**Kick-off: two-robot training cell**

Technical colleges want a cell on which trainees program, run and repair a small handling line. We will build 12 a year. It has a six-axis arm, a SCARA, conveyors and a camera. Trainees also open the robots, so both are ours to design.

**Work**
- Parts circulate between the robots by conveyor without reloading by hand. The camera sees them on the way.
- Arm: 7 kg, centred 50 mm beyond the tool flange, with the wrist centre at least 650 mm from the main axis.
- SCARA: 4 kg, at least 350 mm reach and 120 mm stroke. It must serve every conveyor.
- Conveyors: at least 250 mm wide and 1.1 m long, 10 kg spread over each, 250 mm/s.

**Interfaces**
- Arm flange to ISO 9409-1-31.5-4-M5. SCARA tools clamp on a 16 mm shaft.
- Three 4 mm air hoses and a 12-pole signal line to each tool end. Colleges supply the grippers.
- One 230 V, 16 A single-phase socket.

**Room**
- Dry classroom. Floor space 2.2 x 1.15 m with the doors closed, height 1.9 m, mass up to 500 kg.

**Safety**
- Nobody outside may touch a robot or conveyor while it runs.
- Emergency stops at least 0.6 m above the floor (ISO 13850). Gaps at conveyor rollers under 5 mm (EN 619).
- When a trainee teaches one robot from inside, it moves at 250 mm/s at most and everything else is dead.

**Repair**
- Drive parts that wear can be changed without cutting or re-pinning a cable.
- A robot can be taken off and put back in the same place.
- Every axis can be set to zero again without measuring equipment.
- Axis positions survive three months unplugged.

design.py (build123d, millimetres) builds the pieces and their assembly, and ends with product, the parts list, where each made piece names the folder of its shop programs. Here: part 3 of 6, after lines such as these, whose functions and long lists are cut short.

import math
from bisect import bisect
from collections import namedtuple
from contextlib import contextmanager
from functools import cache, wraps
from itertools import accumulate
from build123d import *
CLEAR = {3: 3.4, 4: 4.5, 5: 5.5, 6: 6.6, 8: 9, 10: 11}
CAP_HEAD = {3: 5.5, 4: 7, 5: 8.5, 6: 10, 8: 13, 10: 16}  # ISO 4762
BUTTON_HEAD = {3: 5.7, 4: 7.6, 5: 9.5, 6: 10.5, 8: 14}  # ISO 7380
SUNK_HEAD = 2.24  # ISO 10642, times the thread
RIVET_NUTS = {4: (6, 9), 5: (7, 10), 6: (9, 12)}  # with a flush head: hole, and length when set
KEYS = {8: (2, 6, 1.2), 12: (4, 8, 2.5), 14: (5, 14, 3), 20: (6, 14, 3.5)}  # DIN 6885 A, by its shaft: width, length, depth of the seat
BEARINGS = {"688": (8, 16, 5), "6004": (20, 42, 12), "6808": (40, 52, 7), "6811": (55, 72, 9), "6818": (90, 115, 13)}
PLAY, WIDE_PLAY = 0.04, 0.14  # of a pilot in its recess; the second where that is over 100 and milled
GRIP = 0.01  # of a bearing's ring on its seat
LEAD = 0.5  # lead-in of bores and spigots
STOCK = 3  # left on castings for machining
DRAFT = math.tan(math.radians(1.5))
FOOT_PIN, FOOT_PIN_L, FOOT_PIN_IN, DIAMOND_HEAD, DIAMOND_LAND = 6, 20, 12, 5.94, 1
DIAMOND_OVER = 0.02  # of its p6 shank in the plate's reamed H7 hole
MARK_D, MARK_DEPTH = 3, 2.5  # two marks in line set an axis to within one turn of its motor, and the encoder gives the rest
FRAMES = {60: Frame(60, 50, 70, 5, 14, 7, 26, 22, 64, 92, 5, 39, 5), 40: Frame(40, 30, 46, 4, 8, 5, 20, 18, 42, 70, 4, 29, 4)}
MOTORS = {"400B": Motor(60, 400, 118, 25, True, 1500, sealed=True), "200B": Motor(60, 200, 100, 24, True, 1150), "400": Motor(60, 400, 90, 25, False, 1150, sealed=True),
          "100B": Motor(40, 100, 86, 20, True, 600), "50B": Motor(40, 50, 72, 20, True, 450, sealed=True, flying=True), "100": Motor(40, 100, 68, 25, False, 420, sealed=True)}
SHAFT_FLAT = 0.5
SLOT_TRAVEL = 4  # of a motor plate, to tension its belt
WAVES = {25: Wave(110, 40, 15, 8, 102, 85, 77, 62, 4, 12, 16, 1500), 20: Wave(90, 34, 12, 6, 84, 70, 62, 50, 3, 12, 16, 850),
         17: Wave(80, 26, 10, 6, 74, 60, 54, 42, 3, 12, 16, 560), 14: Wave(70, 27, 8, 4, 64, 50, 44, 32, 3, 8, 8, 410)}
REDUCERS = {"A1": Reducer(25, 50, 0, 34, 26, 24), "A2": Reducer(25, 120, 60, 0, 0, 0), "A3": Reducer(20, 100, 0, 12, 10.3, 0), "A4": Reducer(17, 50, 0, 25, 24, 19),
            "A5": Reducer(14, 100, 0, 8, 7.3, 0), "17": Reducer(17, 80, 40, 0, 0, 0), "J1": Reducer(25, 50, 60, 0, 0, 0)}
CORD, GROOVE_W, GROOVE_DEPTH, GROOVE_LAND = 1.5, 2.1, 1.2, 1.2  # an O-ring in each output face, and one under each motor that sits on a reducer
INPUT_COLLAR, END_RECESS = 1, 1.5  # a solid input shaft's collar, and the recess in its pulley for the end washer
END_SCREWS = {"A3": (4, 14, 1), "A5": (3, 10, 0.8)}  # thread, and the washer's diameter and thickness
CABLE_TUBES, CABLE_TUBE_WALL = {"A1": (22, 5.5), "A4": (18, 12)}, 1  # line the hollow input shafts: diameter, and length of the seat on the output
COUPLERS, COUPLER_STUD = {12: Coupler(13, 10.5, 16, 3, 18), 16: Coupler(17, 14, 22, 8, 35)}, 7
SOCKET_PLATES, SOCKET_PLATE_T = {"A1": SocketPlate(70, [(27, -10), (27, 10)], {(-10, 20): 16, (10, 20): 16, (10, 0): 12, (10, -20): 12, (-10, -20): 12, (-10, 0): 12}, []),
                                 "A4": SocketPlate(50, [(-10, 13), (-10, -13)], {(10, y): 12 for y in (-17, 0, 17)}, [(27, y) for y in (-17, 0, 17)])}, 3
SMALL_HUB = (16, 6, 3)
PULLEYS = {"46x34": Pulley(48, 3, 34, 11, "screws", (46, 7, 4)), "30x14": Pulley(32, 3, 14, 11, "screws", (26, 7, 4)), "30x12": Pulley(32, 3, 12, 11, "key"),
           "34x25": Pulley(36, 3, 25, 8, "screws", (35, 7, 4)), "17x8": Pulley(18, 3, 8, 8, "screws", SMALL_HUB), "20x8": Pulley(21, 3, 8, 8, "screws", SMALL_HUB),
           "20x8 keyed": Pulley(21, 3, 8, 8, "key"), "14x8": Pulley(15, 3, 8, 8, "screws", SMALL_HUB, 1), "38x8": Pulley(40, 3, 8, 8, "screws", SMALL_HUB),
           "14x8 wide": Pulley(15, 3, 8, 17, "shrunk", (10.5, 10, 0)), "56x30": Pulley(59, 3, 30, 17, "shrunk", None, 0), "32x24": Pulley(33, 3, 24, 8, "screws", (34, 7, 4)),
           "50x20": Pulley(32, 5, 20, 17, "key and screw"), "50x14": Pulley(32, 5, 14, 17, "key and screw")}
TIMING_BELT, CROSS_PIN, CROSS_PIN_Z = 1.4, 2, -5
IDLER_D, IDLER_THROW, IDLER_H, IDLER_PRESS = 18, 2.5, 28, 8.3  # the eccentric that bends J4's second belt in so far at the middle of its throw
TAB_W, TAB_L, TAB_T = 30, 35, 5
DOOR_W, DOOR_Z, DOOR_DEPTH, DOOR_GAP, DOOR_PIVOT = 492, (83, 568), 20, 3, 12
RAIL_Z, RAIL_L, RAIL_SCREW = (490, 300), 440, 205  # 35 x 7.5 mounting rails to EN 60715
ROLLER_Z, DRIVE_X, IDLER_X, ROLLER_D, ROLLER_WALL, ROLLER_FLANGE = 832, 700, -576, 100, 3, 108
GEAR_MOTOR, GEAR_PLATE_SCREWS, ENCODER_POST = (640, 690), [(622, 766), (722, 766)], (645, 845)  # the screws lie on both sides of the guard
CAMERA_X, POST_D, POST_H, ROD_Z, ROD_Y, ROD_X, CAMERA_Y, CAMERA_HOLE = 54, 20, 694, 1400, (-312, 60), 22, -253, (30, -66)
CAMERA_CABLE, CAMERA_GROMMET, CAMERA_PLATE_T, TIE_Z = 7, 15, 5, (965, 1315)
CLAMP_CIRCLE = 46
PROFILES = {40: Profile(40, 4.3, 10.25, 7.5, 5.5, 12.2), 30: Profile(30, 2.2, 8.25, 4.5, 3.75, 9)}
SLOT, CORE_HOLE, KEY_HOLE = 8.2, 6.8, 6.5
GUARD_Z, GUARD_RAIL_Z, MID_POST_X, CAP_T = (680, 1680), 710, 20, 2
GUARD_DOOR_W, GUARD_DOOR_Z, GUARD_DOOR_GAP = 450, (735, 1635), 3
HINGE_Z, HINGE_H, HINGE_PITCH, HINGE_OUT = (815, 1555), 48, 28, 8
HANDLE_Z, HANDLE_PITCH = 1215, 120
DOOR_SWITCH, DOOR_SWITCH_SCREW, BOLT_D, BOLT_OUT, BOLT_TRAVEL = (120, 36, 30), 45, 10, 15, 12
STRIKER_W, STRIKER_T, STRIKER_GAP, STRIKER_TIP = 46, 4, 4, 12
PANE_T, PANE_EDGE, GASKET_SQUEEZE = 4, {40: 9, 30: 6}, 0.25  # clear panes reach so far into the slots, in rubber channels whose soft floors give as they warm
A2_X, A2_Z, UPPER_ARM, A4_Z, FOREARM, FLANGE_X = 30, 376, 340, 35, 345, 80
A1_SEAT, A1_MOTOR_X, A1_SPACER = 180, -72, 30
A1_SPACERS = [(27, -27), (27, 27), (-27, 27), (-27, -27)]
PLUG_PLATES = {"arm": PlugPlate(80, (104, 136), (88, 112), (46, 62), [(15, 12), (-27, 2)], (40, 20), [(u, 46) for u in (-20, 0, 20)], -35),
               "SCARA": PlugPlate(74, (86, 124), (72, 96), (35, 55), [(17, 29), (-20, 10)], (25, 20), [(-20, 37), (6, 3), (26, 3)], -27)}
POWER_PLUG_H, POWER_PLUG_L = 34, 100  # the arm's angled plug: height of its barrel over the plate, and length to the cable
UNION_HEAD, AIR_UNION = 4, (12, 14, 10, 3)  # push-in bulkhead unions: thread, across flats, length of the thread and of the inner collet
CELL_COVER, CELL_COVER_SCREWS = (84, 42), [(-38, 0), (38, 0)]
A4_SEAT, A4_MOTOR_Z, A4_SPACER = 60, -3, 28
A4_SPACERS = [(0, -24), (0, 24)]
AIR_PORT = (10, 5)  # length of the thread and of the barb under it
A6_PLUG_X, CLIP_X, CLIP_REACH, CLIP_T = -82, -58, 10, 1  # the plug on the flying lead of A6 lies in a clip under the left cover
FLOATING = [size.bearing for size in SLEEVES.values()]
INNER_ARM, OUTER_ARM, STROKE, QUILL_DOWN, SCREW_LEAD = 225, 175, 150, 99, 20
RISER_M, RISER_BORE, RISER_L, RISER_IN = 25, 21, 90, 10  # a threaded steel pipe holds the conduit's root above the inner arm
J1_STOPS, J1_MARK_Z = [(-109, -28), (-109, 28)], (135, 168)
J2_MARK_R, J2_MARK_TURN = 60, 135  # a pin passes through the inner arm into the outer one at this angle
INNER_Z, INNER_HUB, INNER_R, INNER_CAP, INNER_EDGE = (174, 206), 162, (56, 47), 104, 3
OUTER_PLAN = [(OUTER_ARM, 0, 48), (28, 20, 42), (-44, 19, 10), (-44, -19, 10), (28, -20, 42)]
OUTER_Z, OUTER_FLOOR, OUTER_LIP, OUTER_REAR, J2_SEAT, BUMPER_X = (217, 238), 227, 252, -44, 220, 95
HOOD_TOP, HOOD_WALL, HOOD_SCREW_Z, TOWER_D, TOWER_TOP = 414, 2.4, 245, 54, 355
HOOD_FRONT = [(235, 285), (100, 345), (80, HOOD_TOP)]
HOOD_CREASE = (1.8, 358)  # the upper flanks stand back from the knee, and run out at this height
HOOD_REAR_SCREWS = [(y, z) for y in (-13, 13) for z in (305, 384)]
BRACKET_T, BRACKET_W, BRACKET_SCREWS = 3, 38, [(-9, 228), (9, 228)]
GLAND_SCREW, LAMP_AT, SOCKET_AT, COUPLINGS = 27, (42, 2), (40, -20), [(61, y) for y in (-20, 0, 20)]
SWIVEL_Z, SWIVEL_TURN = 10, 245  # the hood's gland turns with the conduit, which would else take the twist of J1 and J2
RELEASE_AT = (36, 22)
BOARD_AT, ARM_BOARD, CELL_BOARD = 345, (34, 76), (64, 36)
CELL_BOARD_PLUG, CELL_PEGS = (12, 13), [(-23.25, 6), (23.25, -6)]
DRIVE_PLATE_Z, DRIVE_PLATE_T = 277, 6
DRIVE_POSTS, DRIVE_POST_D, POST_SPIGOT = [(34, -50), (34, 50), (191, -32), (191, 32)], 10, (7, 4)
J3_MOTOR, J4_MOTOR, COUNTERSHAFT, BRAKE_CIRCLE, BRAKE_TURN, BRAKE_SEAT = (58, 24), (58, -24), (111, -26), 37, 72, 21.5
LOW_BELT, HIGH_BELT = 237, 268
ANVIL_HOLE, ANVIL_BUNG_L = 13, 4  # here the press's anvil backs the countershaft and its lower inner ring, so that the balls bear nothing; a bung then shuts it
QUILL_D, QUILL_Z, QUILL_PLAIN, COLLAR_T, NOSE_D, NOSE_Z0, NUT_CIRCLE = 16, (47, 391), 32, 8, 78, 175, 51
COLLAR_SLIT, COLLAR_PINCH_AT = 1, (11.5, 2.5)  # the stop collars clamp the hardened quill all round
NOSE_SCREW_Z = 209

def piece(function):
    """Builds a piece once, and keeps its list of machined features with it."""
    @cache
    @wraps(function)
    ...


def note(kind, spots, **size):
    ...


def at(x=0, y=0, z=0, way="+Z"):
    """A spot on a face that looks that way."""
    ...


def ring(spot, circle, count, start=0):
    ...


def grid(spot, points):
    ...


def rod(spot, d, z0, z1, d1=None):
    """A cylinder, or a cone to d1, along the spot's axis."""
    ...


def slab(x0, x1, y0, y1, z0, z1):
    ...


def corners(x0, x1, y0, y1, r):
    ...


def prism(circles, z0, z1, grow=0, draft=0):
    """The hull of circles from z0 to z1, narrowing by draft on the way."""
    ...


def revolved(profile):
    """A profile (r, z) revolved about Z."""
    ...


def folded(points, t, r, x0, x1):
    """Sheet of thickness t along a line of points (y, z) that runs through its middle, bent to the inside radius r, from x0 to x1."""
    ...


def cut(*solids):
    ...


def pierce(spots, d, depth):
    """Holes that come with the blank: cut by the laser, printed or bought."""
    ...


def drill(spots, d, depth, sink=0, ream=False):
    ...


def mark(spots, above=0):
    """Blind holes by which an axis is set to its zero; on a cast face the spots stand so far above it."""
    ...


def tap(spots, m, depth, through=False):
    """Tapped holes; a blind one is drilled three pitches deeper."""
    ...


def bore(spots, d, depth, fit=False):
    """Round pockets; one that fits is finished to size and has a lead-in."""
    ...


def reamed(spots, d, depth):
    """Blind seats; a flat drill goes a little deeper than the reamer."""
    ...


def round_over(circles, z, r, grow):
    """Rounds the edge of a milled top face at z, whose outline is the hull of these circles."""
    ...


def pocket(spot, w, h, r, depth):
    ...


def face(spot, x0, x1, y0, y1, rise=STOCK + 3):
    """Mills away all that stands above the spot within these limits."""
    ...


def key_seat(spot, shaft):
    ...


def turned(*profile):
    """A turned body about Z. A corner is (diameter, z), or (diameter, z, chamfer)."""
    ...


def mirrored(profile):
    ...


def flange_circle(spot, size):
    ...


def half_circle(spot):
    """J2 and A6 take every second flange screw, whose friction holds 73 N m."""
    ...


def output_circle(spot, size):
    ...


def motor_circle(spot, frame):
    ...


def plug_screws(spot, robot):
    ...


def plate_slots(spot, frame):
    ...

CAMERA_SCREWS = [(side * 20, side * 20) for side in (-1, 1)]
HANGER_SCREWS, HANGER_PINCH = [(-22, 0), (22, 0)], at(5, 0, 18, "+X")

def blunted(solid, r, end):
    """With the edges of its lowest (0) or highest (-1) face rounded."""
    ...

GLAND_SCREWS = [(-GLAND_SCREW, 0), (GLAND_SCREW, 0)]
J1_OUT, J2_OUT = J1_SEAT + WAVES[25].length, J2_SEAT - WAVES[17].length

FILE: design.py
INNER_CAP_SCREWS = ring(at(z=INNER_Z[1] - 2), INNER_CAP - 9, 4, 45)
INNER_PLAN = [(0, 0, INNER_R[0]), (INNER_ARM, 0, INNER_R[1])]


@cache
def inner_arm_casting():
    low, high = INNER_Z
    with BuildPart() as outer:
        add(blunted(prism(INNER_PLAN, high + STOCK, low, 0.5, DRAFT), INNER_EDGE, 0))
        add(rod(at(), 2 * INNER_R[0] - 3, low + INNER_EDGE + 1, INNER_HUB - STOCK, 2 * INNER_R[0] - 4))
        cut(blunted(prism(corners(62, INNER_ARM - 46, -41, 41, 12), low - 1, high - 6, 0, 0.05), 4, -1))
        cut(blunted(rod(at(), 79, INNER_HUB - STOCK - 1, J1_OUT - STOCK, 76), 3, -1), blunted(rod(at(INNER_ARM), 58, low - 1, J2_OUT - 10, 56), 3, -1))
    return outer.part, []


@piece
def make_inner_arm():
    low, high = INNER_Z
    with BuildPart() as arm:
        add(inner_arm_casting()[0])
        face(at(z=high), -65, INNER_ARM + 55, -65, 65)
        round_over(INNER_PLAN, high, INNER_EDGE, 0.5)
        bore([at(z=high)], INNER_CAP, 2)
        bore([at(z=high)], 86, high - J1_OUT - 8)
        drill(output_circle(at(z=J1_OUT + 8), 25), CLEAR[4], 12)
        tap(INNER_CAP_SCREWS, 3, 6)
        bore([at(INNER_ARM, 0, high)], WAVES[17].out_d, high - J2_OUT, fit=True)
        drill(output_circle(at(INNER_ARM, 0, J2_OUT), 17), CLEAR[3], 11)
        face(at(z=INNER_HUB, way="-Z"), -60, 60, -60, 60)
        bore([at(z=INNER_HUB, way="-Z")], WAVES[25].out_d, J1_OUT - INNER_HUB, fit=True)
        bore([at(INNER_ARM, 0, low, "-Z")], 63, J2_OUT - 7 - low)
        drill([at(INNER_ARM - J2_MARK_R, 0, high)], MARK_D, 6)
        mark([at(0, 1 - INNER_R[0], J1_MARK_Z[1], "-Y")], 1)
    return arm.part


@piece
def make_inner_cap():
    with BuildPart() as cap:
        Cylinder(INNER_CAP / 2 - 0.3, 2, align=(Align.CENTER, Align.CENTER, Align.MIN))
        drill(ring(at(z=2), INNER_CAP - 9, 4, 45), CLEAR[3], 2, sink=SUNK_HEAD * 3)
    return cap.part


def hood_spots(grow):
    """The hood's four side screws, square to its straight flanks."""
    (x0, _, r0), (x1, y1, r1) = OUTER_PLAN[:2]
    angle = math.atan2(y1, x1 - x0) - math.acos((r0 - r1) / math.hypot(x1 - x0, y1))
    spots = []
    for side in (1, -1):
        out = Vector(math.cos(angle), side * math.sin(angle))
        for f in (0.04, 0.8):
            centre = Vector(x0 + f * (x1 - x0), side * f * y1, HOOD_SCREW_Z)
            spots.append(Plane(centre + out * (r0 + f * (r1 - r0) + grow), (0, 0, 1), out).location)
    return spots


def pitch_d(key):
    return round(PULLEYS[key].teeth * PULLEYS[key].pitch / math.pi, 2)


def idler_spot():
    """Pressed into the back of J4's second belt, halfway along a run, with its X along that run."""
    a, b, (p, q) = Vector(COUNTERSHAFT), Vector(OUTER_ARM, 0), (pitch_d(key) / 2 for key in ("14x8 wide", "56x30"))
    angle = math.degrees(math.atan2((b - a).Y, (b - a).X) + math.asin((q - p) / (b - a).length))
    return Pos((a + b) / 2) * Rot(0, 0, angle) * Pos(0, (p + q + IDLER_D) / 2 + TIMING_BELT - IDLER_PRESS)


IDLER_SCREW = tuple((idler_spot() * Pos(IDLER_THROW, 0)).position)[:2]


@cache
def outer_arm_casting():
    low, high = OUTER_Z
    with BuildPart() as outer:
        add(prism(OUTER_PLAN, low - STOCK, high, 0.6, DRAFT))
        add(prism(OUTER_PLAN, high, OUTER_LIP, -HOOD_WALL - 0.4, DRAFT))
        cut(blunted(prism([(OUTER_ARM, 0, 41), (28, 20, 35), (-25, 14, 10), (-25, -14, 10), (28, -20, 35)], OUTER_LIP + 1, OUTER_FLOOR + 2, 0, 0.04), 3, 0))
        cut(Pos(OUTER_REAR - STOCK - 0.5, 0, low - STOCK) * Rot(0, 1.5, 0) * slab(-20, 0, -60, 60, -5, 60))
    return outer.part, []

@piece
def make_outer_arm():
    low, high = OUTER_Z
    under, floor, quill = at(z=low, way="-Z"), at(z=OUTER_FLOOR), at(OUTER_ARM, 0, low, "-Z")
    with BuildPart() as arm:
        add(outer_arm_casting()[0])
        face(under, -62, OUTER_ARM + 55, -70, 70)
        bore([under], WAVES[17].d, J2_SEAT - low, fit=True)
        bore([under], 56, 13)
        tap(half_circle(at(z=J2_SEAT, way="-Z")), 3, 10, through=True)
        mark([Rot(0, 0, 180 - J2_MARK_TURN) * under * Pos(J2_MARK_R, 0)])
        tap(ring(quill, NUT_CIRCLE, 5), 4, 13, through=True)
        tap(ring(quill, NOSE_D - 8, 2), 3, 6)
        tap([under * Pos(BUMPER_X, 0)], 8, 13, through=True)
        bore([floor * Pos(OUTER_ARM, 0, 2)], 44, 13, fit=True)
        bore(grid(at(z=OUTER_LIP), DRIVE_POSTS), DRIVE_POST_D + 1, OUTER_LIP - OUTER_FLOOR)
        reamed(grid(floor, DRIVE_POSTS), POST_SPIGOT[0], POST_SPIGOT[1] + 0.5)
        drill(grid(under, DRIVE_POSTS), CLEAR[4], OUTER_FLOOR - POST_SPIGOT[1] - low, sink=SUNK_HEAD * 4)
        bore(grid(floor * Pos(0, 0, 6), [IDLER_SCREW]), 20, 6)
        tap(grid(floor, [IDLER_SCREW]), 4, OUTER_FLOOR - low, through=True)
        bore([floor * Pos(*COUNTERSHAFT, 2)], BEARINGS["688"][1] - GRIP, 7, fit=True)
        bore([floor * Pos(*COUNTERSHAFT, 2)], ANVIL_HOLE, OUTER_FLOOR - low + 3)
        face(at(OUTER_REAR, 0, low, "-X"), -45, 45, -40, 5, 13)
        tap([at(OUTER_REAR, y, z, "-X") for y, z in BRACKET_SCREWS], 4, 7)
        tap(hood_spots(-HOOD_WALL - 0.4), 3, 6, through=True)
    return arm.part


HOOD_REAR = OUTER_REAR - BRACKET_T - HOOD_WALL


def hood_body(wall):
    low, (nose, knee, brow) = OUTER_Z[1] - bool(wall), HOOD_FRONT
    with BuildPart() as body:
        with BuildSketch(Plane.XZ) as side:
            Polygon((-80, 200), (nose[0], 200), nose, knee, brow, (-80, HOOD_TOP), align=None)
            if wall:
                offset(amount=-wall, kind=Kind.INTERSECTION)
            fillet([v for v in side.vertices() if v.X > 0 and v.Y > knee[1] - 10], 14)
        extrude(amount=80, both=True)
        add(prism(OUTER_PLAN, low, HOOD_TOP + 5, DRAFT * bool(wall) - wall, DRAFT), mode=Mode.INTERSECT)
        roof = [f for f in body.faces() if f.normal_at().Z > 0.2]
        fillet([e for f in roof for e in f.edges() if sum(e in g.edges() for g in roof) == 1], 5 - wall)
        cut(slab(-80, HOOD_REAR + wall, -50, 50, 200, 450))
        add(rod(at(OUTER_ARM), TOWER_D - 2 * wall, 280, TOWER_TOP - wall))
    return body.part


@piece
def make_hood():
    (x, z), (depth, top), (nose, *rear) = HOOD_FRONT[1], HOOD_CREASE, OUTER_PLAN
    with BuildPart() as crease:
        with BuildSketch(Plane.XZ):
            Polygon((rear[0][0], top), (x + 6, z - 6), (x + 6, HOOD_TOP), (rear[0][0], HOOD_TOP), align=None)
        extrude(amount=80, both=True)
        cut(prism([(*nose[:2], nose[2] - depth), *rear], OUTER_Z[1], HOOD_TOP + 5, 0.2, DRAFT))
    with BuildPart() as hood:
        add(hood_body(0))
        cut(hood_body(HOOD_WALL), *crease.solids())
        pierce([at(OUTER_ARM, 0, TOWER_TOP)], 33, 5)
        cut(prism([(57, -18, 13), (57, 18, 13), (36, 20, 12), (0, 0, 25), (36, -20, 12)], HOOD_TOP - 4, HOOD_TOP + 1))
        cut(prism([(-GLAND_SCREW, 0, 8), (0, 0, 24.5)], HOOD_TOP - 4, HOOD_TOP + 1))
        cut(slab(HOOD_REAR - 1, HOOD_REAR + HOOD_WALL + 0.1, -7, 7, OUTER_Z[1] + 6, HOOD_TOP - 8))
        pierce([at(HOOD_REAR, y, z, "-X") for y, z in HOOD_REAR_SCREWS], CLEAR[3], HOOD_WALL + 0.1)
        pierce(hood_spots(1), CLEAR[3], 5)
        pierce(hood_spots(1.6), BUTTON_HEAD[3] + 1, 2)
    return hood.part


BRACKET_TOP = HOOD_TOP - HOOD_WALL - 0.6
ARM_BOARD_SPOT = at(OUTER_REAR, 0, BOARD_AT, "+X")


def board_holes(size):
    return [(0, side * (size[1] / 2 - 5)) for side in (-1, 1)]


@piece
def make_cable_bracket():
    web, top = OUTER_REAR - BRACKET_T / 2, at(z=BRACKET_TOP)
    with BuildPart() as bracket:
        add(Rot(0, 0, -90) * folded([(web, OUTER_Z[0] + 3), (web, BRACKET_TOP - BRACKET_T / 2), (72, BRACKET_TOP - BRACKET_T / 2)], BRACKET_T, 3, -34, 34))
        with BuildSketch():
            Polygon((-50, -BRACKET_W / 2), (-32, -BRACKET_W / 2), (-5, -33), (71, -33), (71, 33), (-5, 33), (-32, BRACKET_W / 2), (-50, BRACKET_W / 2), align=None)
        extrude(amount=HOOD_TOP, mode=Mode.INTERSECT)
        pierce([top], 24, BRACKET_T)
        pierce([at(OUTER_REAR, y, z, "+X") for y, z in BRACKET_SCREWS], CLEAR[4], BRACKET_T)
        tap([at(OUTER_REAR - BRACKET_T, y, z, "-X") for y, z in HOOD_REAR_SCREWS], 3, BRACKET_T, through=True)
        tap(grid(ARM_BOARD_SPOT * Pos(0, 0, -BRACKET_T) * Rot(0, 180, 0), board_holes(ARM_BOARD)), 3, BRACKET_T, through=True)
        pierce(grid(top, GLAND_SCREWS), CLEAR[4], BRACKET_T)
        pierce(grid(top, [LAMP_AT, SOCKET_AT, RELEASE_AT]), 12.3, BRACKET_T)
        pierce(grid(top, COUPLINGS), AIR_UNION[0] + 0.3, BRACKET_T)
    return bracket.part


@piece
def make_drive_plate():
    top, screws = at(z=DRIVE_PLATE_T), FRAMES[40].circle / 2
    with BuildPart() as plate:
        add(prism([(OUTER_ARM, 0, 42.5), (33, 47.5, 9), (33, -47.5, 9)], 0, DRIVE_PLATE_T))
        cut(Pos(*J3_MOTOR) * Rot(0, 0, -45) * prism([(-screws, 0, 3), (0, -0.5, 22.5), (screws, 0, 3), (0, 0.5, 22.5)], 0, DRIVE_PLATE_T))
        pierce(grid(top, [J4_MOTOR]), 30, DRIVE_PLATE_T)
        pierce(grid(top, [IDLER_SCREW]), 8, DRIVE_PLATE_T)  # for the key that locks the idler
        pierce(grid(top, [COUNTERSHAFT]), BEARINGS["688"][1] - 2, DRIVE_PLATE_T)
        pierce(ring(top * Pos(*J4_MOTOR), 2 * screws, 2, -45), 6, DRIVE_PLATE_T)
        bore([top * Pos(OUTER_ARM, 0)], 42, DRIVE_PLATE_T, fit=True)
        bore([top * Pos(*COUNTERSHAFT)], BEARINGS["688"][1] - GRIP, BEARINGS["688"][2], fit=True)
        drill(grid(top, DRIVE_POSTS), POST_SPIGOT[0], DRIVE_PLATE_T, ream=True)
        tap(ring(top * Pos(OUTER_ARM, 0), NUT_CIRCLE, 3, 60), 4, DRIVE_PLATE_T, through=True)
        for motor in (J3_MOTOR, J4_MOTOR):
            tap(plate_slots(top * Pos(*motor), 40), 4, DRIVE_PLATE_T, through=True)
    return plate.part


@piece
def make_drive_post():
    """Its spigots set the screw nut's seat in the drive plate over the spline nut's in the arm."""
    spigot, half = POST_SPIGOT[0] - PLAY / 2, (DRIVE_PLATE_Z - OUTER_FLOOR) / 2
    end = half + POST_SPIGOT[1]
    upper = [(DRIVE_POST_D, half), (spigot, half), (spigot, end, LEAD), (0, end)]
    with BuildPart() as post:
        turned(*mirrored(upper), *upper)
        tap([at(z=end), at(z=-end, way="-Z")], 4, 12)
    return post.part


@piece
def make_countershaft():
    low, high, seat, collar = OUTER_FLOOR - 5, DRIVE_PLATE_Z + DRIVE_PLATE_T, 8 + GRIP / 2, LOW_BELT + PULLEYS["14x8 wide"].width
    hub = HIGH_BELT - SMALL_HUB[1]
    with BuildPart() as shaft:
        turned((0, low), (seat, low, LEAD), (seat, collar), (10, collar), (10, hub), (seat, hub), (seat, high, LEAD), (0, high))
        pocket(at(4.1, 0, (hub + HIGH_BELT) / 2, "+X"), 9, 5, 2, SHAFT_FLAT + 0.1)
        drill([at(4.1, 0, LOW_BELT + CROSS_PIN_Z, "+X")], CROSS_PIN, 8.2, ream=True)
    return shaft.part


@piece
def make_nose_cover():
    top = OUTER_Z[0]
    with BuildPart() as cover:
        turned((35, NOSE_Z0 + 1, LEAD), (40, NOSE_Z0 + 1, 1), (40, 196), (60, 196), (68, 203), (NOSE_D, 203, 1), (NOSE_D, top), (62, top), (62, 205), (35, 205))
        drill(ring(at(z=top), NOSE_D - 8, 2), CLEAR[3], top - 201)
        bore(ring(at(z=196, way="-Z"), NOSE_D - 8, 2), 6.5, NOSE_SCREW_Z - 196)
        drill([at(20, 0, 186, "+X")], MARK_D, 3)  # with J4 at 0 it stands over the lower stop collar's slit
    return cover.part


# ================================================================ plates and boards that both robots share
@piece
def make_motor_plate(frame, brake=False):
    size = FRAMES[frame]
    top = at(z=size.plate_t)
    with BuildPart() as plate:
        with BuildSketch():
            RectangleRounded(size.plate_l, size.plate_w, 6)
            Circle(size.pilot / 2 + 0.15, mode=Mode.SUBTRACT)
            with Locations(*plate_slots(at(), frame)):
                SlotCenterToCenter(SLOT_TRAVEL - 1, CLEAR[size.slot_screw], mode=Mode.SUBTRACT)
        extrude(amount=size.plate_t)
        tap(motor_circle(top, frame), size.screw, size.plate_t, through=True)
        if brake:
            tap(ring(top, BRAKE_CIRCLE, 3, BRAKE_TURN), 4, size.plate_t, through=True)
    return plate.part


HOLLOW = {"A1": (60, A1_MOTOR_X, A1_SPACERS, A1_SPACER), "A4": (40, A4_MOTOR_Z - A4_Z, A4_SPACERS, A4_SPACER)}


@piece
def make_hanging_plate(axis):
    """Carries the motor behind a hollow reducer; its slots set the belt's tension."""
    frame, motor, spacers, _ = HOLLOW[axis]
    size, hole = FRAMES[frame], CABLE_TUBES[axis][0] + 4
    front = [(*spacers[0], 8), (*spacers[1], 8)] if frame == 60 else [(*spacers[0], 7), (0, 0, 15), (*spacers[1], 7)]
    corner = size.square / 2 - 5
    with BuildPart() as plate:
        add(prism(front + [(motor - corner, corner, 6), (motor - corner, -corner, 6)], 0, size.plate_t))
        with BuildSketch():
            Circle(hole / 2)
            with Locations((motor, 0)):
                Circle(size.pilot / 2 + 0.15)
            with Locations(*spacers):
                SlotCenterToCenter(SLOT_TRAVEL - 1, CLEAR[4])
        extrude(amount=size.plate_t, mode=Mode.SUBTRACT)
        tap(motor_circle(at(motor, 0, size.plate_t), frame), size.screw, size.plate_t, through=True)
        tap(grid(at(z=size.plate_t), SOCKET_PLATES[axis].posts), 4, size.plate_t, through=True)
    return plate.part


@piece
def make_socket_plate(axis):
    """Stands behind the motor's plate, and leaves the way to that plate's screws free."""
    size, top = SOCKET_PLATES[axis], at(z=SOCKET_PLATE_T)
    holes = {**size.couplers, **dict.fromkeys(size.unions, AIR_UNION[0])}
    (x0, y0), (x1, y1), r = min(holes), max(holes), max(holes.values()) / 2 + 2.5
    rim = [(x, y, r) for x in (x0, x1) for y in (y0, y1)] + [(x, y, 4.5) for x, y in size.posts]
    with BuildPart() as plate:
        add(prism(sorted(rim, key=lambda c: math.atan2(c[1], c[0] - (x0 + x1) / 2)), 0, SOCKET_PLATE_T))
        drill(grid(top, size.posts), CLEAR[4], SOCKET_PLATE_T)
        for point, m in holes.items():
            tap(grid(top, [point]), m, SOCKET_PLATE_T, through=True)
    return plate.part


@piece
def make_plug_plate(robot):
    layout, top = PLUG_PLATES[robot], at(z=3)
    with BuildPart() as plate:
        with BuildSketch():
            RectangleRounded(*layout.size, 5)
            with Locations((0, layout.cell)):
                RectangleRounded(CELL_BOARD[0] + 2, CELL_BOARD[1] + 2, 2, mode=Mode.SUBTRACT)
        extrude(amount=3)
        pierce(plug_screws(top, robot), CLEAR[4], 3)
        for spot, m in zip(grid(top, layout.plugs), layout.threads):
            pierce([spot], m + 0.3, 3)
        pierce(grid(top, layout.air), AIR_UNION[0] + 0.3, 3)
        tap(grid(top * Pos(0, layout.cell), CELL_COVER_SCREWS), 3, 3, through=True)
    return plate.part


@piece
def make_cell_cover():
    """Comes off with the encoders' cell on its back, while the robot stays plugged in."""
    with BuildPart() as cover:
        with BuildSketch():
            RectangleRounded(*CELL_COVER, 4)
        extrude(amount=3)
        pierce(grid(at(z=3), CELL_COVER_SCREWS), CLEAR[3], 3)
        tap(grid(at(z=3), board_holes(CELL_BOARD)), 3, 3, through=True)
    return cover.part


@piece
def make_board(size):
    with BuildPart() as board:
        Box(*size, 1.6, align=(Align.CENTER, Align.CENTER, Align.MIN))
        pierce(grid(at(z=1.6), board_holes(size)), 3.2, 1.6)
        if size == CELL_BOARD:
            pierce(grid(at(z=1.6), CELL_PEGS), 2.65, 1.6)
    return board.part


# ================================================================ bought parts
def thread(spot, m, length):
    """A bought part's male thread."""
    note("stud", [spot], m=m, depth=length)
    add(rod(spot, m, 0, -length))


def hexagon(spot, across_flats, z0, z1):
    return spot * Solid.extrude(Face(Wire.make_polygon([Vector(across_flats / math.sqrt(3), 0, z0).rotate(Axis.Z, 60 * k) for k in range(6)])), Vector(0, 0, z1 - z0))


@piece
def make_screw(kind, m, length):
    r = m / 2
    if kind == "cap":
        top, head = m, [(r, 0), (CAP_HEAD[m] / 2, 0), (CAP_HEAD[m] / 2, 0.9 * m), (CAP_HEAD[m] / 2 - 0.1 * m, m)]
    elif kind == "button":
        top, head = 0.55 * m, [(r, 0), (BUTTON_HEAD[m] / 2, 0), (BUTTON_HEAD[m] / 2, 0.08 * m), (BUTTON_HEAD[m] * 0.38, 0.36 * m), (0.42 * m, 0.55 * m)]
    elif kind == "sunk":
        top, head = 0, [(r, (1 - SUNK_HEAD) * r), (SUNK_HEAD * r, 0)]
    else:
        top, head = 0, [(r, 0)]
    with BuildPart() as screw:
        add(revolved([(0, -length), (r - 0.1 * m, -length), (r, 0.1 * m - length), *head, (0, top)]))
        cut(hexagon(at(), (0.8 if kind == "cap" else 0.5 if kind == "set" else 0.6) * m, top - 0.4 * m, top))
    return screw.part


@piece
def make_draw_screw(m, length):
    with BuildPart() as screw:
        add(make_screw("cap", m, length))
        thread(at(), m, length)
    return screw.part


@piece
def make_nut(m, across_flats, height):
    with BuildPart() as nut:
        add(hexagon(at(), across_flats, 0, height))
        tap([at(z=height)], m, height, through=True)
    return nut.part


@piece
def make_rivet_nut(m):
    """Flush with the wall at z = 0; the bulge behind the wall is left out"""
    d, length = RIVET_NUTS[m]
    with BuildPart() as nut:
        add(rod(at(), d + 0.04, 0, -length))
        tap([at()], m, length, through=True)
    return nut.part


@piece
def make_key(shaft):
    w, length, depth = KEYS[shaft]
    with BuildPart() as key:
        add(prism(corners(-w / 2, w / 2, -length / 2, length / 2, w / 2 - 0.1), -depth, w - depth))
    return key.part


@piece
def make_weld_stud():
    with BuildPart() as stud:
        add([rod(at(), 13, 0, 1.5), rod(at(), 5, 1.5, 14), hexagon(at(), 8, 4, 10)])
    return stud.part


@piece
def make_ring(inside, outside, height, edge=0):
    """Washers, dowels and the rings of bearings."""
    with BuildPart() as part:
        add(revolved([(inside / 2, 0), (outside / 2, 0), (outside / 2, height), (inside / 2, height)]))
        if edge:
            chamfer(part.edges().filter_by(GeomType.CIRCLE), edge)
    return part.part


@piece
def make_diamond_pin():
    """The shank lies under z = 0; the head bears on two lands, toward +Y and -Y, with flanks of 30 degrees."""
    r, land = DIAMOND_HEAD / 2, DIAMOND_LAND / 2
    tip = math.sqrt(r ** 2 - land ** 2) + land / math.tan(math.radians(30))
    waist = tip * math.tan(math.radians(30))
    with BuildPart() as pin:
        Cylinder(r, FOOT_PIN_L - FOOT_PIN_IN, align=(Align.CENTER, Align.CENTER, Align.MIN))
        chamfer(pin.edges().sort_by(Axis.Z)[-1], 2 * LEAD)
        with BuildSketch():
            Polygon((waist, 0), (0, tip), (-waist, 0), (0, -tip), align=None)
        extrude(amount=FOOT_PIN_L, mode=Mode.INTERSECT)
        add(Pos(0, 0, -FOOT_PIN_IN) * make_ring(0, FOOT_PIN + DIAMOND_OVER, FOOT_PIN_IN, LEAD))
    return pin.part


@piece
def make_bearing_ring(size, inner):
    inside, outside, width = BEARINGS[size]
    split, gap = round(inside + (outside - inside) * 0.32, 1), 0 if inner else 0.05
    with BuildPart() as part:
        add(make_ring(inside, split, width, 0.3) if inner else make_ring(split + 2 * gap, outside, width, 0.3))
        if size in FLOATING:
            balls = Pos(0, 0, width / 3 - gap) * make_ring(split - 1, split + 2 + 2 * gap, width / 3 + 2 * gap)
            add(balls, mode=Mode.ADD if inner else Mode.SUBTRACT)
    return part.part


@piece
def make_o_ring(inside):
    with BuildPart() as seal:
        Torus((inside + CORD) / 2, CORD / 2)
    return seal.part


@piece
def make_spacer(m, length, stud):
    with BuildPart() as spacer:
        add(hexagon(at(), 1.5 * m, 0, length))
        thread(at(), m, stud)
        tap([at(z=length)], m, min(10, length - 1), through=True)
    return spacer.part


def flatted(d, z0, z1):
    """A shaft with its flat toward +X."""
    return rod(at(), d, z0, z1) - slab(d / 2 - SHAFT_FLAT, d, -d, d, z0, z1)


def motor_lengths(key):
    """Where the stator and the brake end."""
    motor, size = MOTORS[key], FRAMES[MOTORS[key].frame]
    brake = size.encoder - motor.length
    return brake + size.brake * motor.braked, brake


def motor_shell(size, z0, z1):
    with BuildPart() as shell:
        add(prism(corners(*(-size.square / 2, size.square / 2) * 2, 3), z0, z1))
        add(rod(at(), size.square * 4 / 3, z0, z1), mode=Mode.INTERSECT)
        cut(*(rod(spot, CAP_HEAD[size.screw] + 5, z0, min(z1, -size.flange)) for spot in ring(at(), size.circle + 3, 4, 45)))
    return shell.part


@piece
def make_stator(key):
    size, (end, _) = FRAMES[MOTORS[key].frame], motor_lengths(key)
    with BuildPart() as stator:
        add([motor_shell(size, end, 0), rod(at(), size.pilot, 0, 2.5)])
        cut(rod(at(), size.square / 2 + 1, end + 5, -size.flange - 2), rod(at(), size.shaft + 0.1, end, 3))
        pierce(motor_circle(at(), size.square), CLEAR[size.screw], size.flange)
    return stator.part


@piece
def make_rotor(key):
    motor, (end, brake) = MOTORS[key], motor_lengths(key)
    size = FRAMES[motor.frame]
    with BuildPart() as rotor:
        add([flatted(size.shaft, 3, motor.shaft_l), rod(at(), size.shaft, brake - 6, 3), rod(at(), size.square / 2, end + 5.1, -size.flange - 2.1)])
        if motor.braked:
            add(rod(at(), size.square * 0.6, brake + 5, brake + 8))
    return rotor.part


@piece
def make_motor_brake(key):
    size, (end, brake) = FRAMES[MOTORS[key].frame], motor_lengths(key)
    with BuildPart() as case:
        add(motor_shell(size, brake, end))
        cut(rod(at(), size.shaft + 0.1, brake, end), rod(at(), size.square * 0.6 + 1, brake + 4.7, brake + 8.3))
    return case.part


def motor_plug(key):
    """Where the motor's cable plugs in, or its flying lead leaves; it looks toward +Y."""
    half, brake = MOTORS[key].frame / 2, motor_lengths(key)[1]
    return at(0, half - 3.5, brake - 3.5, "+Y") if MOTORS[key].flying else at(0, half, brake - 6, "+Y")


@piece
def make_motor_encoder(key):
    size, (_, brake) = FRAMES[MOTORS[key].frame], motor_lengths(key)
    with BuildPart() as cap:
        add(rod(at(), size.square * 0.78, -MOTORS[key].length, brake))
        add(rod(motor_plug(key), 6, -3, 0) if MOTORS[key].flying else motor_plug(key) * slab(-8, 8, -5, 5, -9, 0))
        cut(rod(at(), size.shaft + 0.1, brake - 7, brake))
    return cap.part


def seal_groove(d, z, inward):
    """Corners (r, z) of the groove for an O-ring round an opening of d in the face at z, from the inside out."""
    r, floor = d / 2 + GROOVE_LAND, z + inward * GROOVE_DEPTH
    return [(r, z), (r, floor), (r + GROOVE_W, floor), (r + GROOVE_W, z)]


@piece
def make_flexspline(key):
    """With its flange, the outer race of the crossed-roller bearing and the rear cover; z = 0 is its rear face."""
    unit = REDUCERS[key]
    wave = WAVES[unit.size]
    eye = FRAMES[unit.frame].pilot + 0.05 if unit.frame else unit.shaft_d + 0.1
    cup, tip = wave.bore / 2 - 0.05, wave.length - 3
    groove = seal_groove(FRAMES[unit.frame].pilot, 0, 1) if unit.frame else []
    with BuildPart() as part:
        add(revolved([(eye / 2, 0), *groove, ((wave.d - PLAY) / 2 - LEAD, 0), ((wave.d - PLAY) / 2, LEAD), ((wave.d - PLAY) / 2, wave.flange), (wave.out_d / 2 + 0.03, wave.flange),
                      (wave.out_d / 2 + 0.03, wave.cover), (cup, wave.cover), (cup, tip), (cup - 0.8, tip), (cup - 0.8, wave.cover), (eye / 2, wave.cover)]))
        pierce(flange_circle(at(z=wave.flange), unit.size), CLEAR[wave.screw], wave.flange)
        if unit.frame:
            tap([s * Rot(180, 0, 0) for s in motor_circle(at(), unit.frame)], FRAMES[unit.frame].screw, wave.cover, through=True)
        if unit.hollow:
            tap([s * Rot(180, 0, 0) for s in grid(at(), HOLLOW[key][2])], 4, wave.cover, through=True)
        elif not unit.frame:
            pierce(flange_circle(at(way="-Z"), unit.size), CAP_HEAD[wave.screw] + 0.8, wave.screw)  # the belt runs over these heads
    return part.part


@piece
def make_circular_spline(key):
    """The output, with the inner race of the crossed-roller bearing."""
    unit = REDUCERS[key]
    wave = WAVES[unit.size]
    r, inner, groove = (wave.out_d - PLAY) / 2, wave.bore / 2, seal_groove(wave.bore, wave.length, -1)
    eye = [(unit.shaft_d / 2 + 0.05, wave.length), (unit.shaft_d / 2 + 0.05, wave.length - 2), (inner, wave.length - 2)] if unit.hollow else [(inner, wave.length)]
    with BuildPart() as part:
        add(revolved([(inner, wave.cover + 0.1), (r, wave.cover + 0.1), (r, wave.length - LEAD), (r - LEAD, wave.length), *groove[::-1], *eye]))
        tap(output_circle(at(z=wave.length), unit.size), wave.screw, 12, through=True)
    return part.part


def input_key(axis):
    """Where the key lies on a solid input shaft."""
    unit = REDUCERS[axis]
    return at(unit.shaft_d / 2, 0, -(INPUT_COLLAR + unit.shaft_l) / 2, "+X")


@piece
def make_wave_generator(key):
    unit = REDUCERS[key]
    wave = WAVES[unit.size]
    with BuildPart() as part:
        add(rod(at(), wave.bore - 1.8, wave.length - 13, wave.length - 4))
        if unit.frame:
            shaft = FRAMES[unit.frame].shaft
            add(rod(at(), shaft + 10, 4, wave.length - 4))
            cut(flatted(shaft + 0.02, 0, wave.length))
        else:
            add(rod(at(), unit.shaft_d, -unit.shaft_l, wave.length - (0.5 if unit.hollow else 4)))
        if unit.hollow:
            cut(rod(at(), unit.hollow, -unit.shaft_l, wave.length), slab(unit.shaft_d / 2 - SHAFT_FLAT, wave.d, -wave.d, wave.d, -unit.shaft_l, -5))
        elif not unit.frame:
            add(rod(at(), unit.shaft_d + 3, -INPUT_COLLAR, -0.2))
            key_seat(input_key(key), unit.shaft_d)
            tap([at(z=-unit.shaft_l, way="-Z")], END_SCREWS[key][0], 10)
    return part.part


def pulley_screws(key):
    """A pulley's set screws: where they start, their thread, and the wall that they pass."""
    size = PULLEYS[key]
    if size.held == "screws":
        d, length, m = size.hub
        return [Rot(0, 0, turn) * at(d / 2, 0, -length / 2, "+X") for turn in (0, 90)], m, (d - size.bore) / 2
    return [at(pitch_d(key) / 2, 0, size.width / 2, "+X")] * (size.held == "key and screw"), 4, (pitch_d(key) - size.bore) / 2


@piece
def make_pulley(key):
    """The track is above z = 0, and the hub below."""
    size, r = PULLEYS[key], pitch_d(key) / 2
    with BuildPart() as pulley:
        add(rod(at(), 2 * r, 0, size.width))
        for z in (0, size.width - 0.8)[:size.flanges]:
            add(rod(at(), 2 * r + 3, z, z + 0.8))
        if size.hub:
            add(rod(at(), size.hub[0], -size.hub[1], 0))
        cut(rod(at(), size.bore + (-round(size.bore / 750, 2) if size.held == "shrunk" else 0.02), -size.width, size.width))
        if "key" in size.held:
            w, _, depth = KEYS[size.bore]
            cut(slab(0, size.bore / 2 + w - depth + 0.3, -w / 2 - 0.01, w / 2 + 0.01, 0, size.width))
        if size.held == "key":
            pierce([at(z=size.width)], size.bore + 3, END_RECESS)
        if size.held == "shrunk" and size.hub:
            pierce([at(r, 0, CROSS_PIN_Z, "+X")], CROSS_PIN, 2 * r)
        spots, m, wall = pulley_screws(key)
        if spots:
            tap(spots, m, wall + 0.8, through=True)
    return pulley.part


@piece
def make_belt(wheels, width, thick):
    """An endless belt round these wheels."""
    with BuildPart() as belt:
        add(prism(wheels, -width / 2, width / 2, thick))
        cut(prism(wheels, -width / 2, width / 2))
    return belt.part


QUILL_TRACKS = ring(at(), QUILL_D + 0.6, 3, 60)


@piece
def make_quill():
    """A hollow ball screw spline shaft with three straight tracks and a helical one."""
    low, high = QUILL_Z
    turn = Helix(SCREW_LEAD, SCREW_LEAD, QUILL_D / 2 + 0.5)
    ball_track = Solid.sweep(Face(Wire.make_circle(1.3, Plane(turn @ 0, z_dir=turn % 0))), turn.edge(), is_frenet=True)
    with BuildPart() as quill:
        add(revolved([(5.5, low), (QUILL_D / 2 - LEAD, low), (QUILL_D / 2, low + LEAD), (QUILL_D / 2, high), (5.5, high)]))
        for z in range(low + QUILL_PLAIN, high - COLLAR_T - SCREW_LEAD, SCREW_LEAD):
            cut(Pos(0, 0, z) * Rot(0, 0, 20) * ball_track)
        cut(*(rod(spot, 2.6, low, high - COLLAR_T - 1) for spot in QUILL_TRACKS))
    return quill.part


@piece
def make_nut_housing(d, z0, z1, flange_z, count, start):
    with BuildPart() as housing:
        add([rod(at(), d - PLAY, z0, z1), rod(at(), 60, *flange_z)])
        cut(rod(at(), 34.1, 150, 400))
        pierce(ring(at(z=flange_z[1]), NUT_CIRCLE, count, start), CLEAR[4], flange_z[1] - flange_z[0])
    return housing.part


@piece
def make_turning_nut(*steps):
    with BuildPart() as nut:
        add([rod(at(), *step) for step in steps])
        cut(rod(at(), QUILL_D + 0.06, 150, 400))
    return nut.part


@piece
def make_screw_nut():
    low, stop = HIGH_BELT - PULLEYS["32x24"].hub[1] - 0.5, QUILL_Z[1] - COLLAR_T - STROKE + QUILL_DOWN
    with BuildPart() as nut:
        add(make_turning_nut((24, low, DRIVE_PLATE_Z), (34, DRIVE_PLATE_Z, 303), (22, 303, stop)))
        cut(slab(12 - SHAFT_FLAT, 20, -10, 10, low, HIGH_BELT))
    return nut.part


@piece
def make_spline_nut():
    with BuildPart() as nut:
        add(make_turning_nut((34, NOSE_Z0, 233), (30, 233, LOW_BELT + PULLEYS["56x30"].width + 1)))
        add([rod(spot, 2.54, NOSE_Z0 + 4, 229) for spot in QUILL_TRACKS])
    return nut.part


@piece
def make_belt_idler(roller):
    with BuildPart() as part:
        if roller:
            add(revolved([(6.03, 10.5), (IDLER_D / 2, 10.5), (IDLER_D / 2, IDLER_H - 1.5), (6.03, IDLER_H - 1.5)]))
        else:
            add([rod(at(), 15, 0, 10.45), rod(at(), 12, 10, IDLER_H - 1), rod(at(), 15, IDLER_H - 1.45, IDLER_H)])
            pierce([at(IDLER_THROW, 0, IDLER_H)], CLEAR[4], IDLER_H)
    return part.part


COLLAR_PINCH = at(*COLLAR_PINCH_AT, COLLAR_T / 2, "+Y")


@piece
def make_collar():
    jaw = COLLAR_PINCH_AT[1] + COLLAR_SLIT / 2
    with BuildPart() as collar:
        add(revolved([(QUILL_D / 2 + 0.01, 0), (14, 0), (15, 1), (15, COLLAR_T - 1), (14, COLLAR_T), (QUILL_D / 2 + 0.01, COLLAR_T)]))
        cut(slab(0, 16, -COLLAR_SLIT / 2, COLLAR_SLIT / 2, 0, COLLAR_T), rod(COLLAR_PINCH, CAP_HEAD[3] + 0.3, 0, 12))
        pierce([COLLAR_PINCH], CLEAR[3], jaw)
        tap([COLLAR_PINCH * Pos(0, 0, -jaw)], 3, 12, through=True)
    return collar.part


@piece
def make_lift_brake(hub):
    """Hangs under the J3 motor's plate at z = 0, with +Z away from it."""
    legs = ring(at(), BRAKE_CIRCLE, 3, BRAKE_TURN)
    with BuildPart() as brake:
        if hub:
            add([rod(at(), 16, 15.5, 38), rod(at(), 24, 30, 33)])
            cut(rod(at(), 8.02, 15, 23))
            tap([at(8, 0, 17.3, "+X")], 3, 4.6, through=True)
        else:
            add([rod(at(), 44, 19, BRAKE_SEAT), rod(at(), 29, BRAKE_SEAT, 40), *(rod(leg, 6.5, 0, 19) for leg in legs)])
            cut(rod(at(), 16.1, 18, 38.1), rod(at(), 24.6, 29.9, 33.1), *(rod(leg, CLEAR[4], 0, BRAKE_SEAT) for leg in legs))
    return brake.part


@piece
def make_fitting(m, stud, *steps):
    """A round part that screws in: plugs, lamps, buttons, couplings and buffers. Steps are (diameter, height), from the panel outward."""
    heights = [0, *accumulate(h for _, h in steps)]
    with BuildPart() as part:
        add([rod(at(), d, z, z + h) for (d, h), z in zip(steps, heights)])
        fillet(part.edges().sort_by(Axis.Z)[-1], min(steps[-1][0] / 3, steps[-1][1] * 0.6))
        thread(at(), m, stud)
    return part.part


@piece
def make_air_union():
    m, flats, stud, collet = AIR_UNION
    with BuildPart() as union:
        thread(at(), m, stud)
        add([hexagon(at(), flats, 0, UNION_HEAD), rod(at(), 9, -stud - collet, 12), rod(at(), 10, 12, 15)])
        cut(rod(at(), 3, -stud - collet, 15))
    return union.part


@piece
def make_air_port():
    stud, barb = AIR_PORT
    with BuildPart() as port:
        add([blunted(rod(at(), 8, 0, 4), 2.4, -1), rod(at(), 3.2, 0, -stud - barb)])
        thread(at(), 5, stud)
        cut(rod(at(), 1.8, -stud - barb, 0))
    return port.part


@piece
def make_coupler(m):
    """A feed-through for a tapped hole, with the plug of a lead in each end."""
    size = COUPLERS[m]
    with BuildPart() as coupler:
        thread(at(), m, COUPLER_STUD)
        add([hexagon(at(), size.flats, 0, UNION_HEAD), rod(at(), size.plug_d, -COUPLER_STUD - size.plug_l, UNION_HEAD + size.plug_l)])
    return coupler.part


@piece
def make_power_plug():
    """An angled socket with its cable plug, which leaves along +X."""
    barrel = at(z=POWER_PLUG_H, way="+X")
    with BuildPart() as plug:
        thread(at(), PLUG_PLATES["arm"].threads[0], 12)
        add([rod(at(), 48, 0, 5), blunted(rod(at(), 44, 5, POWER_PLUG_H + 22), 12, -1), rod(barrel, 40, 0, 30), rod(barrel, 46, 30, 80), rod(barrel, 32, 80, POWER_PLUG_L)])
    return plug.part


@piece
def make_p_clip():
    """Its screw draws it shut round a plug that lies along X, beside it at +Y."""
    d, t, half = COUPLERS[12].plug_d, CLIP_T, 4
    eye = at(0, CLIP_REACH, d / 2 + t, "+X")
    with BuildPart() as clip:
        add([rod(eye, d + 2 * t - 0.1, -half, half), slab(-half, half, -half, CLIP_REACH, 0, 2 * t)])
        cut(rod(eye, d - 0.06, -half, half))
        pierce([at(z=2 * t)], CLEAR[3], 2 * t)
    return clip.part


@piece
def make_riser():
    with BuildPart() as pipe:
        thread(at(), RISER_M, RISER_L)
        cut(rod(at(), RISER_BORE, 0, -RISER_L))
    return pipe.part


@piece
def make_riser_gland():
    """Screws onto the riser, whose end is z = 0."""
    with BuildPart() as gland:
        add([hexagon(at(), 32, -12, 0), rod(at(), 44, 0, 20)])
        cut(rod(at(), RISER_BORE, 0, 5), rod(at(), 34.4, 5, 20))
        tap([at(z=-12, way="-Z")], RISER_M, 12, through=True)
    return gland.part


@piece
def make_conduit_gland(swivel):
    """The flange, or the socket that turns in it; the balls between them are left out"""
    with BuildPart() as gland:
        if swivel:
            add([rod(at(), 32 - 2 * PLAY, 1, SWIVEL_Z + 1), rod(at(), 44, SWIVEL_Z + PLAY, 27)])
            cut(rod(at(), 24, 0, 12), rod(at(), 34.4, 12, 27))
        else:
            add([prism([(-GLAND_SCREW, 0, 6), (0, -1, 22), (GLAND_SCREW, 0, 6), (0, 1, 22)], 0, 4), rod(at(), 40, 4, SWIVEL_Z)])
            cut(rod(at(), 32, 0, SWIVEL_Z))
            pierce(grid(at(z=4), GLAND_SCREWS), CLEAR[4], 4)
    return gland.part


GEAR_MOTOR_KEY = at(7, 0, 24.5, "+X")

@piece
def make_gear_motor(shaft):
    with BuildPart() as part:
        if shaft:
            add([rod(at(), 14, -20, 38), rod(at(), 30, -19.9, -12)])
            key_seat(GEAR_MOTOR_KEY, 14)
        else:
            add([prism(corners(-30, 30, -30, 30, 4), -62, 0), prism(corners(-20, 20, -20, 20, 4), -130, -62), rod(at(), 32, -148, -130), rod(at(), 50, 0, 3)])
            cut(rod(at(), 14.1, -20.1, 3), rod(at(), 30.2, -20.1, -11.9))
            tap(motor_circle(at(), 60), 5, 10, through=True)
    return part.part


ENCODER_EAR = (ENCODER_POST[0] - DRIVE_X, ENCODER_POST[1] - ROLLER_Z)


@piece
def make_belt_encoder(hub):
    with BuildPart() as part:
        if hub:
            add(revolved([(10.01, -7), (15, -7), (15, 8), (18, 8), (18, 12), (15, 12), (15, 20), (10.01, 20)]))
            tap([at(15, 0, -3.5, "+X")], 4, 6, through=True)
        else:
            add([rod(at(), 54, 0, 24), prism([(0, 0, 27), (math.hypot(*ENCODER_EAR), 0, 6)], 0, 1)])
            cut(rod(at(), 30.1, 0, 22), rod(at(), 36.2, 7.9, 12.1))
            pierce([at(math.hypot(*ENCODER_EAR), 0, 1)], CLEAR[4], 1)
    return part.part


@piece
def make_foot_clamp():
    with BuildPart() as clamp:
        add([rod(at(), 58, 0, 6), rod(at(), 32, 6, 34), slab(8, 22, -7, 7, 18, 34)])
        cut(rod(at(), POST_D + 0.1, 0, 34))
        pierce(ring(at(z=6), CLAMP_CIRCLE, 4, 45), CLEAR[5], 6)
        tap([at(22, 0, 26, "+X")], 6, 13, through=True)
    return clamp.part


@piece
def make_cross_clamp():
    with BuildPart() as clamp:
        add([rod(at(), 32, -14, 14), rod(at(ROD_X, way="+Y"), 30, -16, 16), slab(0, ROD_X, -12, 12, -12, 12), slab(-20, 0, -7, 7, -8, 8), slab(ROD_X, ROD_X + 20, -8, 8, -7, 7)])
        cut(rod(at(), POST_D + 0.1, -20, 20), rod(at(ROD_X, way="+Y"), POST_D + 0.1, -20, 20))
        tap([at(-20, way="-X"), at(ROD_X + 20, way="+X")], 6, 11, through=True)
    return clamp.part


@piece
def make_camera_hanger():
    with BuildPart() as clamp:
        add([rod(at(way="+Y"), 32, -11, 11), slab(-9, 9, -11, 11, -23, 0), Plane.YZ * prism(corners(-10, 10, 0, 26, 7), -9, 9), prism(corners(-28, 28, -13, 13, 5), -27, -23)])
        cut(rod(at(way="+Y"), POST_D + 0.1, -20, 20), slab(-1, 1, -20, 20, 0, 30), rod(HANGER_PINCH, CAP_HEAD[5] + 1, 0, 10))
        pierce(grid(at(z=-23), HANGER_SCREWS), CLEAR[4], 4)
        pierce([HANGER_PINCH], CLEAR[5], 5)
        tap([HANGER_PINCH * Pos(0, 0, -6)], 5, 8, through=True)
    return clamp.part


@piece
def make_camera():
    with BuildPart() as camera:
        with BuildSketch(Plane.XY.offset(-46)) as plan:
            Rectangle(62, 64)
            chamfer(plan.vertices(), 7)
        extrude(amount=41)
        chamfer(camera.edges().group_by(Axis.Z)[0], 3)
        add([prism(corners(-26, 26, -26, 26, 5), -5, 0), rod(at(0, 32, -22, "+Y"), 15, 0, 30)])
        cut(rod(at(z=-46), 24, 0, 6), *(rod(spot, 6, 0, 2) for spot in ring(at(z=-46), 40, 8)))
        tap(grid(at(), CAMERA_SCREWS), 4, 8, through=True)
        trigger = at(0, -32, -24, "-Y")
        cut(rod(trigger, 26, -1, 0))
        add(rod(trigger, 14, -1, 0.5))
    return camera.part


@piece
def make_slot_nut(*holes):
    """Bears behind the lips at z = 0."""
    x0, x1 = holes[0] - 9, holes[-1] + 9
    with BuildPart() as nut:
        add([slab(x0, x1, -6.2, 6.2, -4, 0), slab(x0, x1, -3.9, 3.9, 0, 1.8)])
        tap([at(x, 0, 1.8) for x in holes], 6, 5.8, through=True)
    return nut.part


@piece
def make_slot_cover(length):
    """Snaps behind the lips of a slot in the face z = 0."""
    half, lip = SLOT / 2 - 0.02, PROFILES[40].lip
    leg = [(half, 0), (half, -lip), (half + 0.3, -lip), (half - 0.3, -lip - 1.7), (half - 0.7, -lip - 1.7), (half - 0.7, -1)]
    with BuildPart() as cover:
        with BuildSketch(Plane.YZ):
            Polygon(*[(-y, z) for y, z in leg], *leg[::-1], align=None)
        extrude(amount=length)
    return cover.part


@piece
def make_gasket(size, length):
    """A channel along X that lines a slot in the face y = 0, and grips a pane; its ends are mitred, and clipped to clear the core screws."""
    edge, groove = PANE_EDGE[size], (PANE_T - GASKET_SQUEEZE) / 2
    end = [(length / 2, -PROFILES[size].depth), (length / 2 + edge, -edge), (length / 2, 0)]
    with BuildPart() as gasket:
        with BuildSketch():
            Polygon(*end, *[(-x, y) for x, y in end[::-1]], align=None)
        extrude(amount=(SLOT + GASKET_SQUEEZE) / 2, both=True)
        cut(slab(-length, length, -edge, 0, -groove, groove))
    return gasket.part


@piece
def make_end_cap(size):
    with BuildPart() as cap:
        add([prism(corners(*(-size / 2, size / 2) * 2, 2), 0, CAP_T), rod(at(), CORE_HOLE * math.cos(math.pi / 12) + 0.06, -8, 0)])
    return cap.part


@piece
def make_corner_bracket():
    """Its legs lie on the planes x = 0 and y = 0."""
    with BuildPart() as bracket:
        with BuildSketch(Plane.XY.offset(-18)):
            Polygon((0, 0), (36, 0), (36, 4), (4, 36), (0, 36), align=None)
        extrude(amount=36)
        cut(slab(4, 40, 4, 40, -14.5, 14.5))
        pierce([at(20, 4, 0, "+Y"), at(4, 20, 0, "+X")], CLEAR[6], 4)
    return bracket.part


HINGE_REACH = (20 + GUARD_DOOR_GAP / 2, 15 + GUARD_DOOR_GAP / 2)


@piece
def make_hinge_leaf(moving):
    """The pin is Z; the leaves lie on the plane y = HINGE_OUT, the fixed one toward -X."""
    reach, half = HINGE_REACH[moving], HINGE_H / 2
    x0, x1 = sorted((0, (reach + 9) * (1 if moving else -1)))
    with BuildPart() as leaf:
        add(Plane.XZ * prism(corners(x0, x1, -half, half, 4), -HINGE_OUT, 6 - HINGE_OUT))
        cut(rod(at(), 14, -half, half))
        for z0, z1 in [(-11.9, 11.9)] if moving else [(-half, -12), (12, half)]:
            add([rod(at(), 13, z0, z1), slab(*sorted((0, 9 if moving else -9)), 2, 6, z0, z1)])
        add(rod(at(), 6.1 if moving else 6, -half, half), mode=Mode.SUBTRACT if moving else Mode.ADD)
        drill([at(reach * (1 if moving else -1), HINGE_OUT - 6, z, "-Y") for z in (-HINGE_PITCH / 2, HINGE_PITCH / 2)], CLEAR[6], 6, sink=SUNK_HEAD * 6)
    return leaf.part


@piece
def make_handle():
    half = HANDLE_PITCH / 2 + 10
    with BuildPart() as handle:
        with BuildSketch(Plane.XZ) as side:
            Polygon((-half, 0), (16 - half, 0), (22 - half, 32), (half - 22, 32), (half - 16, 0), (half, 0), (half, 14), (half - 16, 42), (16 - half, 42), (-half, 14), align=None)
            fillet([v for v in side.vertices() if v.Y > 20], 6)
        extrude(amount=13, both=True)
        for spot in grid(at(), [(side * HANDLE_PITCH / 2, 0) for side in (-1, 1)]):
            cut(rod(spot, CLEAR[6], 0, 6), rod(spot, 11, 6, 45))
    return handle.part


@piece
def make_grommet(hole, t, blind=False):
    r = hole / 2
    with BuildPart() as grommet:
        add(revolved([(r - 3, -2), (r + 0.2, -2), (r + 1.2, 0), (r, 0), (r, t), (r + 3, t), (r + 2, t + 2), (r - 3, t + 2)]))
        if blind:
            add(rod(at(), hole - 4, t, t + 2))
    return grommet.part


@piece
def make_cable_tie():
    bundle = [(0, 0, POST_D / 2), (0, -(POST_D + CAMERA_CABLE) / 2, CAMERA_CABLE / 2 + 0.2)]
    with BuildPart() as tie:
        add(prism(bundle, -2, 2, 1))
        cut(prism(bundle, -2, 2))
    return tie.part


@piece
def make_door_switch(bolt):
    """Screws to the top rail's inner face at y = 0. A spring drives the bolt down and a solenoid lifts it; both are left out"""
    w, h, depth = DOOR_SWITCH
    mouth = at(0, depth / 2, -h / 2)
    with BuildPart() as part:
        if bolt:
            add([blunted(rod(mouth, BOLT_D, -BOLT_OUT, 20), 2, 0), rod(mouth, BOLT_D + 4, 10, 13)])
        else:
            add(Plane.XZ * prism(corners(-w / 2, w / 2, -h / 2, h / 2, 3), -depth, 0))
            add(mouth * slab(-STRIKER_W / 2, STRIKER_W / 2, STRIKER_TIP, STRIKER_TIP + 8, -12, 10))  # the striker stops on its magnet
            cut(rod(mouth, BOLT_D + 0.1, 0, 21 + BOLT_TRAVEL), rod(mouth, BOLT_D + 4.1, 10, 13 + BOLT_TRAVEL))
            for side in (-1, 1):
                seat = at(side * DOOR_SWITCH_SCREW, 6, 0, "+Y")
                cut(rod(seat, CLEAR[6], -6, 0), rod(seat, 11, 0, depth))
    return part.part


@piece
def make_striker():
    """An angle on the door's top rail, whose inner face is y = 0; its eye lies under the switch behind the guard's top rail"""
    t, eye, top = STRIKER_T, 10 + DOOR_SWITCH[2] / 2, 20 - STRIKER_GAP
    with BuildPart() as striker:
        add(folded([(t / 2, -14), (t / 2, top - t / 2), (eye + STRIKER_TIP, top - t / 2)], t, t, -STRIKER_W / 2, STRIKER_W / 2))
        drill([at(side * HINGE_PITCH / 2, t, 0, "+Y") for side in (-1, 1)], CLEAR[6], t)
        pierce([at(0, eye, top)], BOLT_D + 2, t)
    return striker.part


@piece
def make_lock(spindle):
    """A quarter-turn lock; z = 0 is the door's face."""
    with BuildPart() as lock:
        if spindle:
            add([rod(at(), 10, -24, 0), rod(at(), 13, -2, 0), slab(-3, 3, -3, 3, 0, 5), slab(-3, 3, -3, 3, -26.5, -24)])
            tap([at(z=-26.5, way="-Z")], 4, 9, through=True)
        else:
            add(prism(corners(-13, 13, -15, 15, 4), 0, 6))
            thread(at(), 16, 23.9)
            cut(rod(at(), 10.1, -25, 0), rod(at(), 13.1, -2.1, 6))
    return lock.part


@piece
def make_lock_cam():
    """Passes 0.6 behind its tab, with a ramp on each edge."""
    behind = DOOR_DEPTH + TAB_T + 0.6
    with BuildPart() as cam:
        add(prism([(0, 0, 9), (34, 0, 8)], -27, -24))
        add(prism(corners(10, 43, -8, 8, 3), -behind - 3, -behind))
        cut(slab(-3.05, 3.05, -3.05, 3.05, -28, -23), slab(14, 50, -10, 10, -behind, -23))
        cut(*(Pos(0, side * 5, -behind) * Rot(-side * 20, 0, 0) * slab(14, 50, 0, side * 6, 0, 3) for side in (-1, 1)))
    return cam.part


@piece
def make_pivot_screw():
    with BuildPart() as screw:
        add([rod(at(), 13, 6, 10.5), rod(at(), 8, 0, 6)])
        cut(hexagon(at(), 4, 7.5, 10.5))
        thread(at(), 6, 10)
    return screw.part


@piece
def make_isolator(knob):
    with BuildPart() as part:
        if knob:
            add([rod(at(), 54, 10.1, 24), prism(corners(-6, 6, -26, 26, 4), 24, 40), rod(at(), 8, -8, 10.1), rod(at(), 14, 3, 6)])
        else:
            add(prism(corners(-33, 33, -33, 33, 5), 0, 10))
            thread(at(), 22, 12)
            cut(rod(at(), 8.1, -12, 10), rod(at(), 14.2, 2.9, 6.1))
    return part.part


@piece
def make_contact_block(w, h, depth):
    """Screws onto the barrel of a button or isolator from behind the panel."""
    with BuildPart() as block:
        add([rod(at(), 30, 0, 12), prism(corners(-w / 2, w / 2, -h / 2, h / 2, 2), 12, depth)])
        tap([at(way="-Z")], 22, 13, through=True)
    return block.part


@piece
def make_mounting_rail():
    with BuildPart() as rail:
        add(slab(-RAIL_L / 2, RAIL_L / 2, -13.5, 13.5, 0, 7.5))
        add(slab(-RAIL_L / 2, RAIL_L / 2, -17.5, 17.5, 6.5, 7.5))
        cut(slab(-RAIL_L / 2, RAIL_L / 2, -12.5, 12.5, 1, 7.5))
        pierce(grid(at(z=1), [(-RAIL_SCREW, 0), (RAIL_SCREW, 0)]), CLEAR[4], 1)
    return rail.part


def terminals(w, h, depth, side):
    count = max(int(w // 11), 2)
    return grid(at(z=depth * 0.7 - 5), [((k - (count - 1) / 2) * w / count, side * h * 0.4) for k in range(count)])
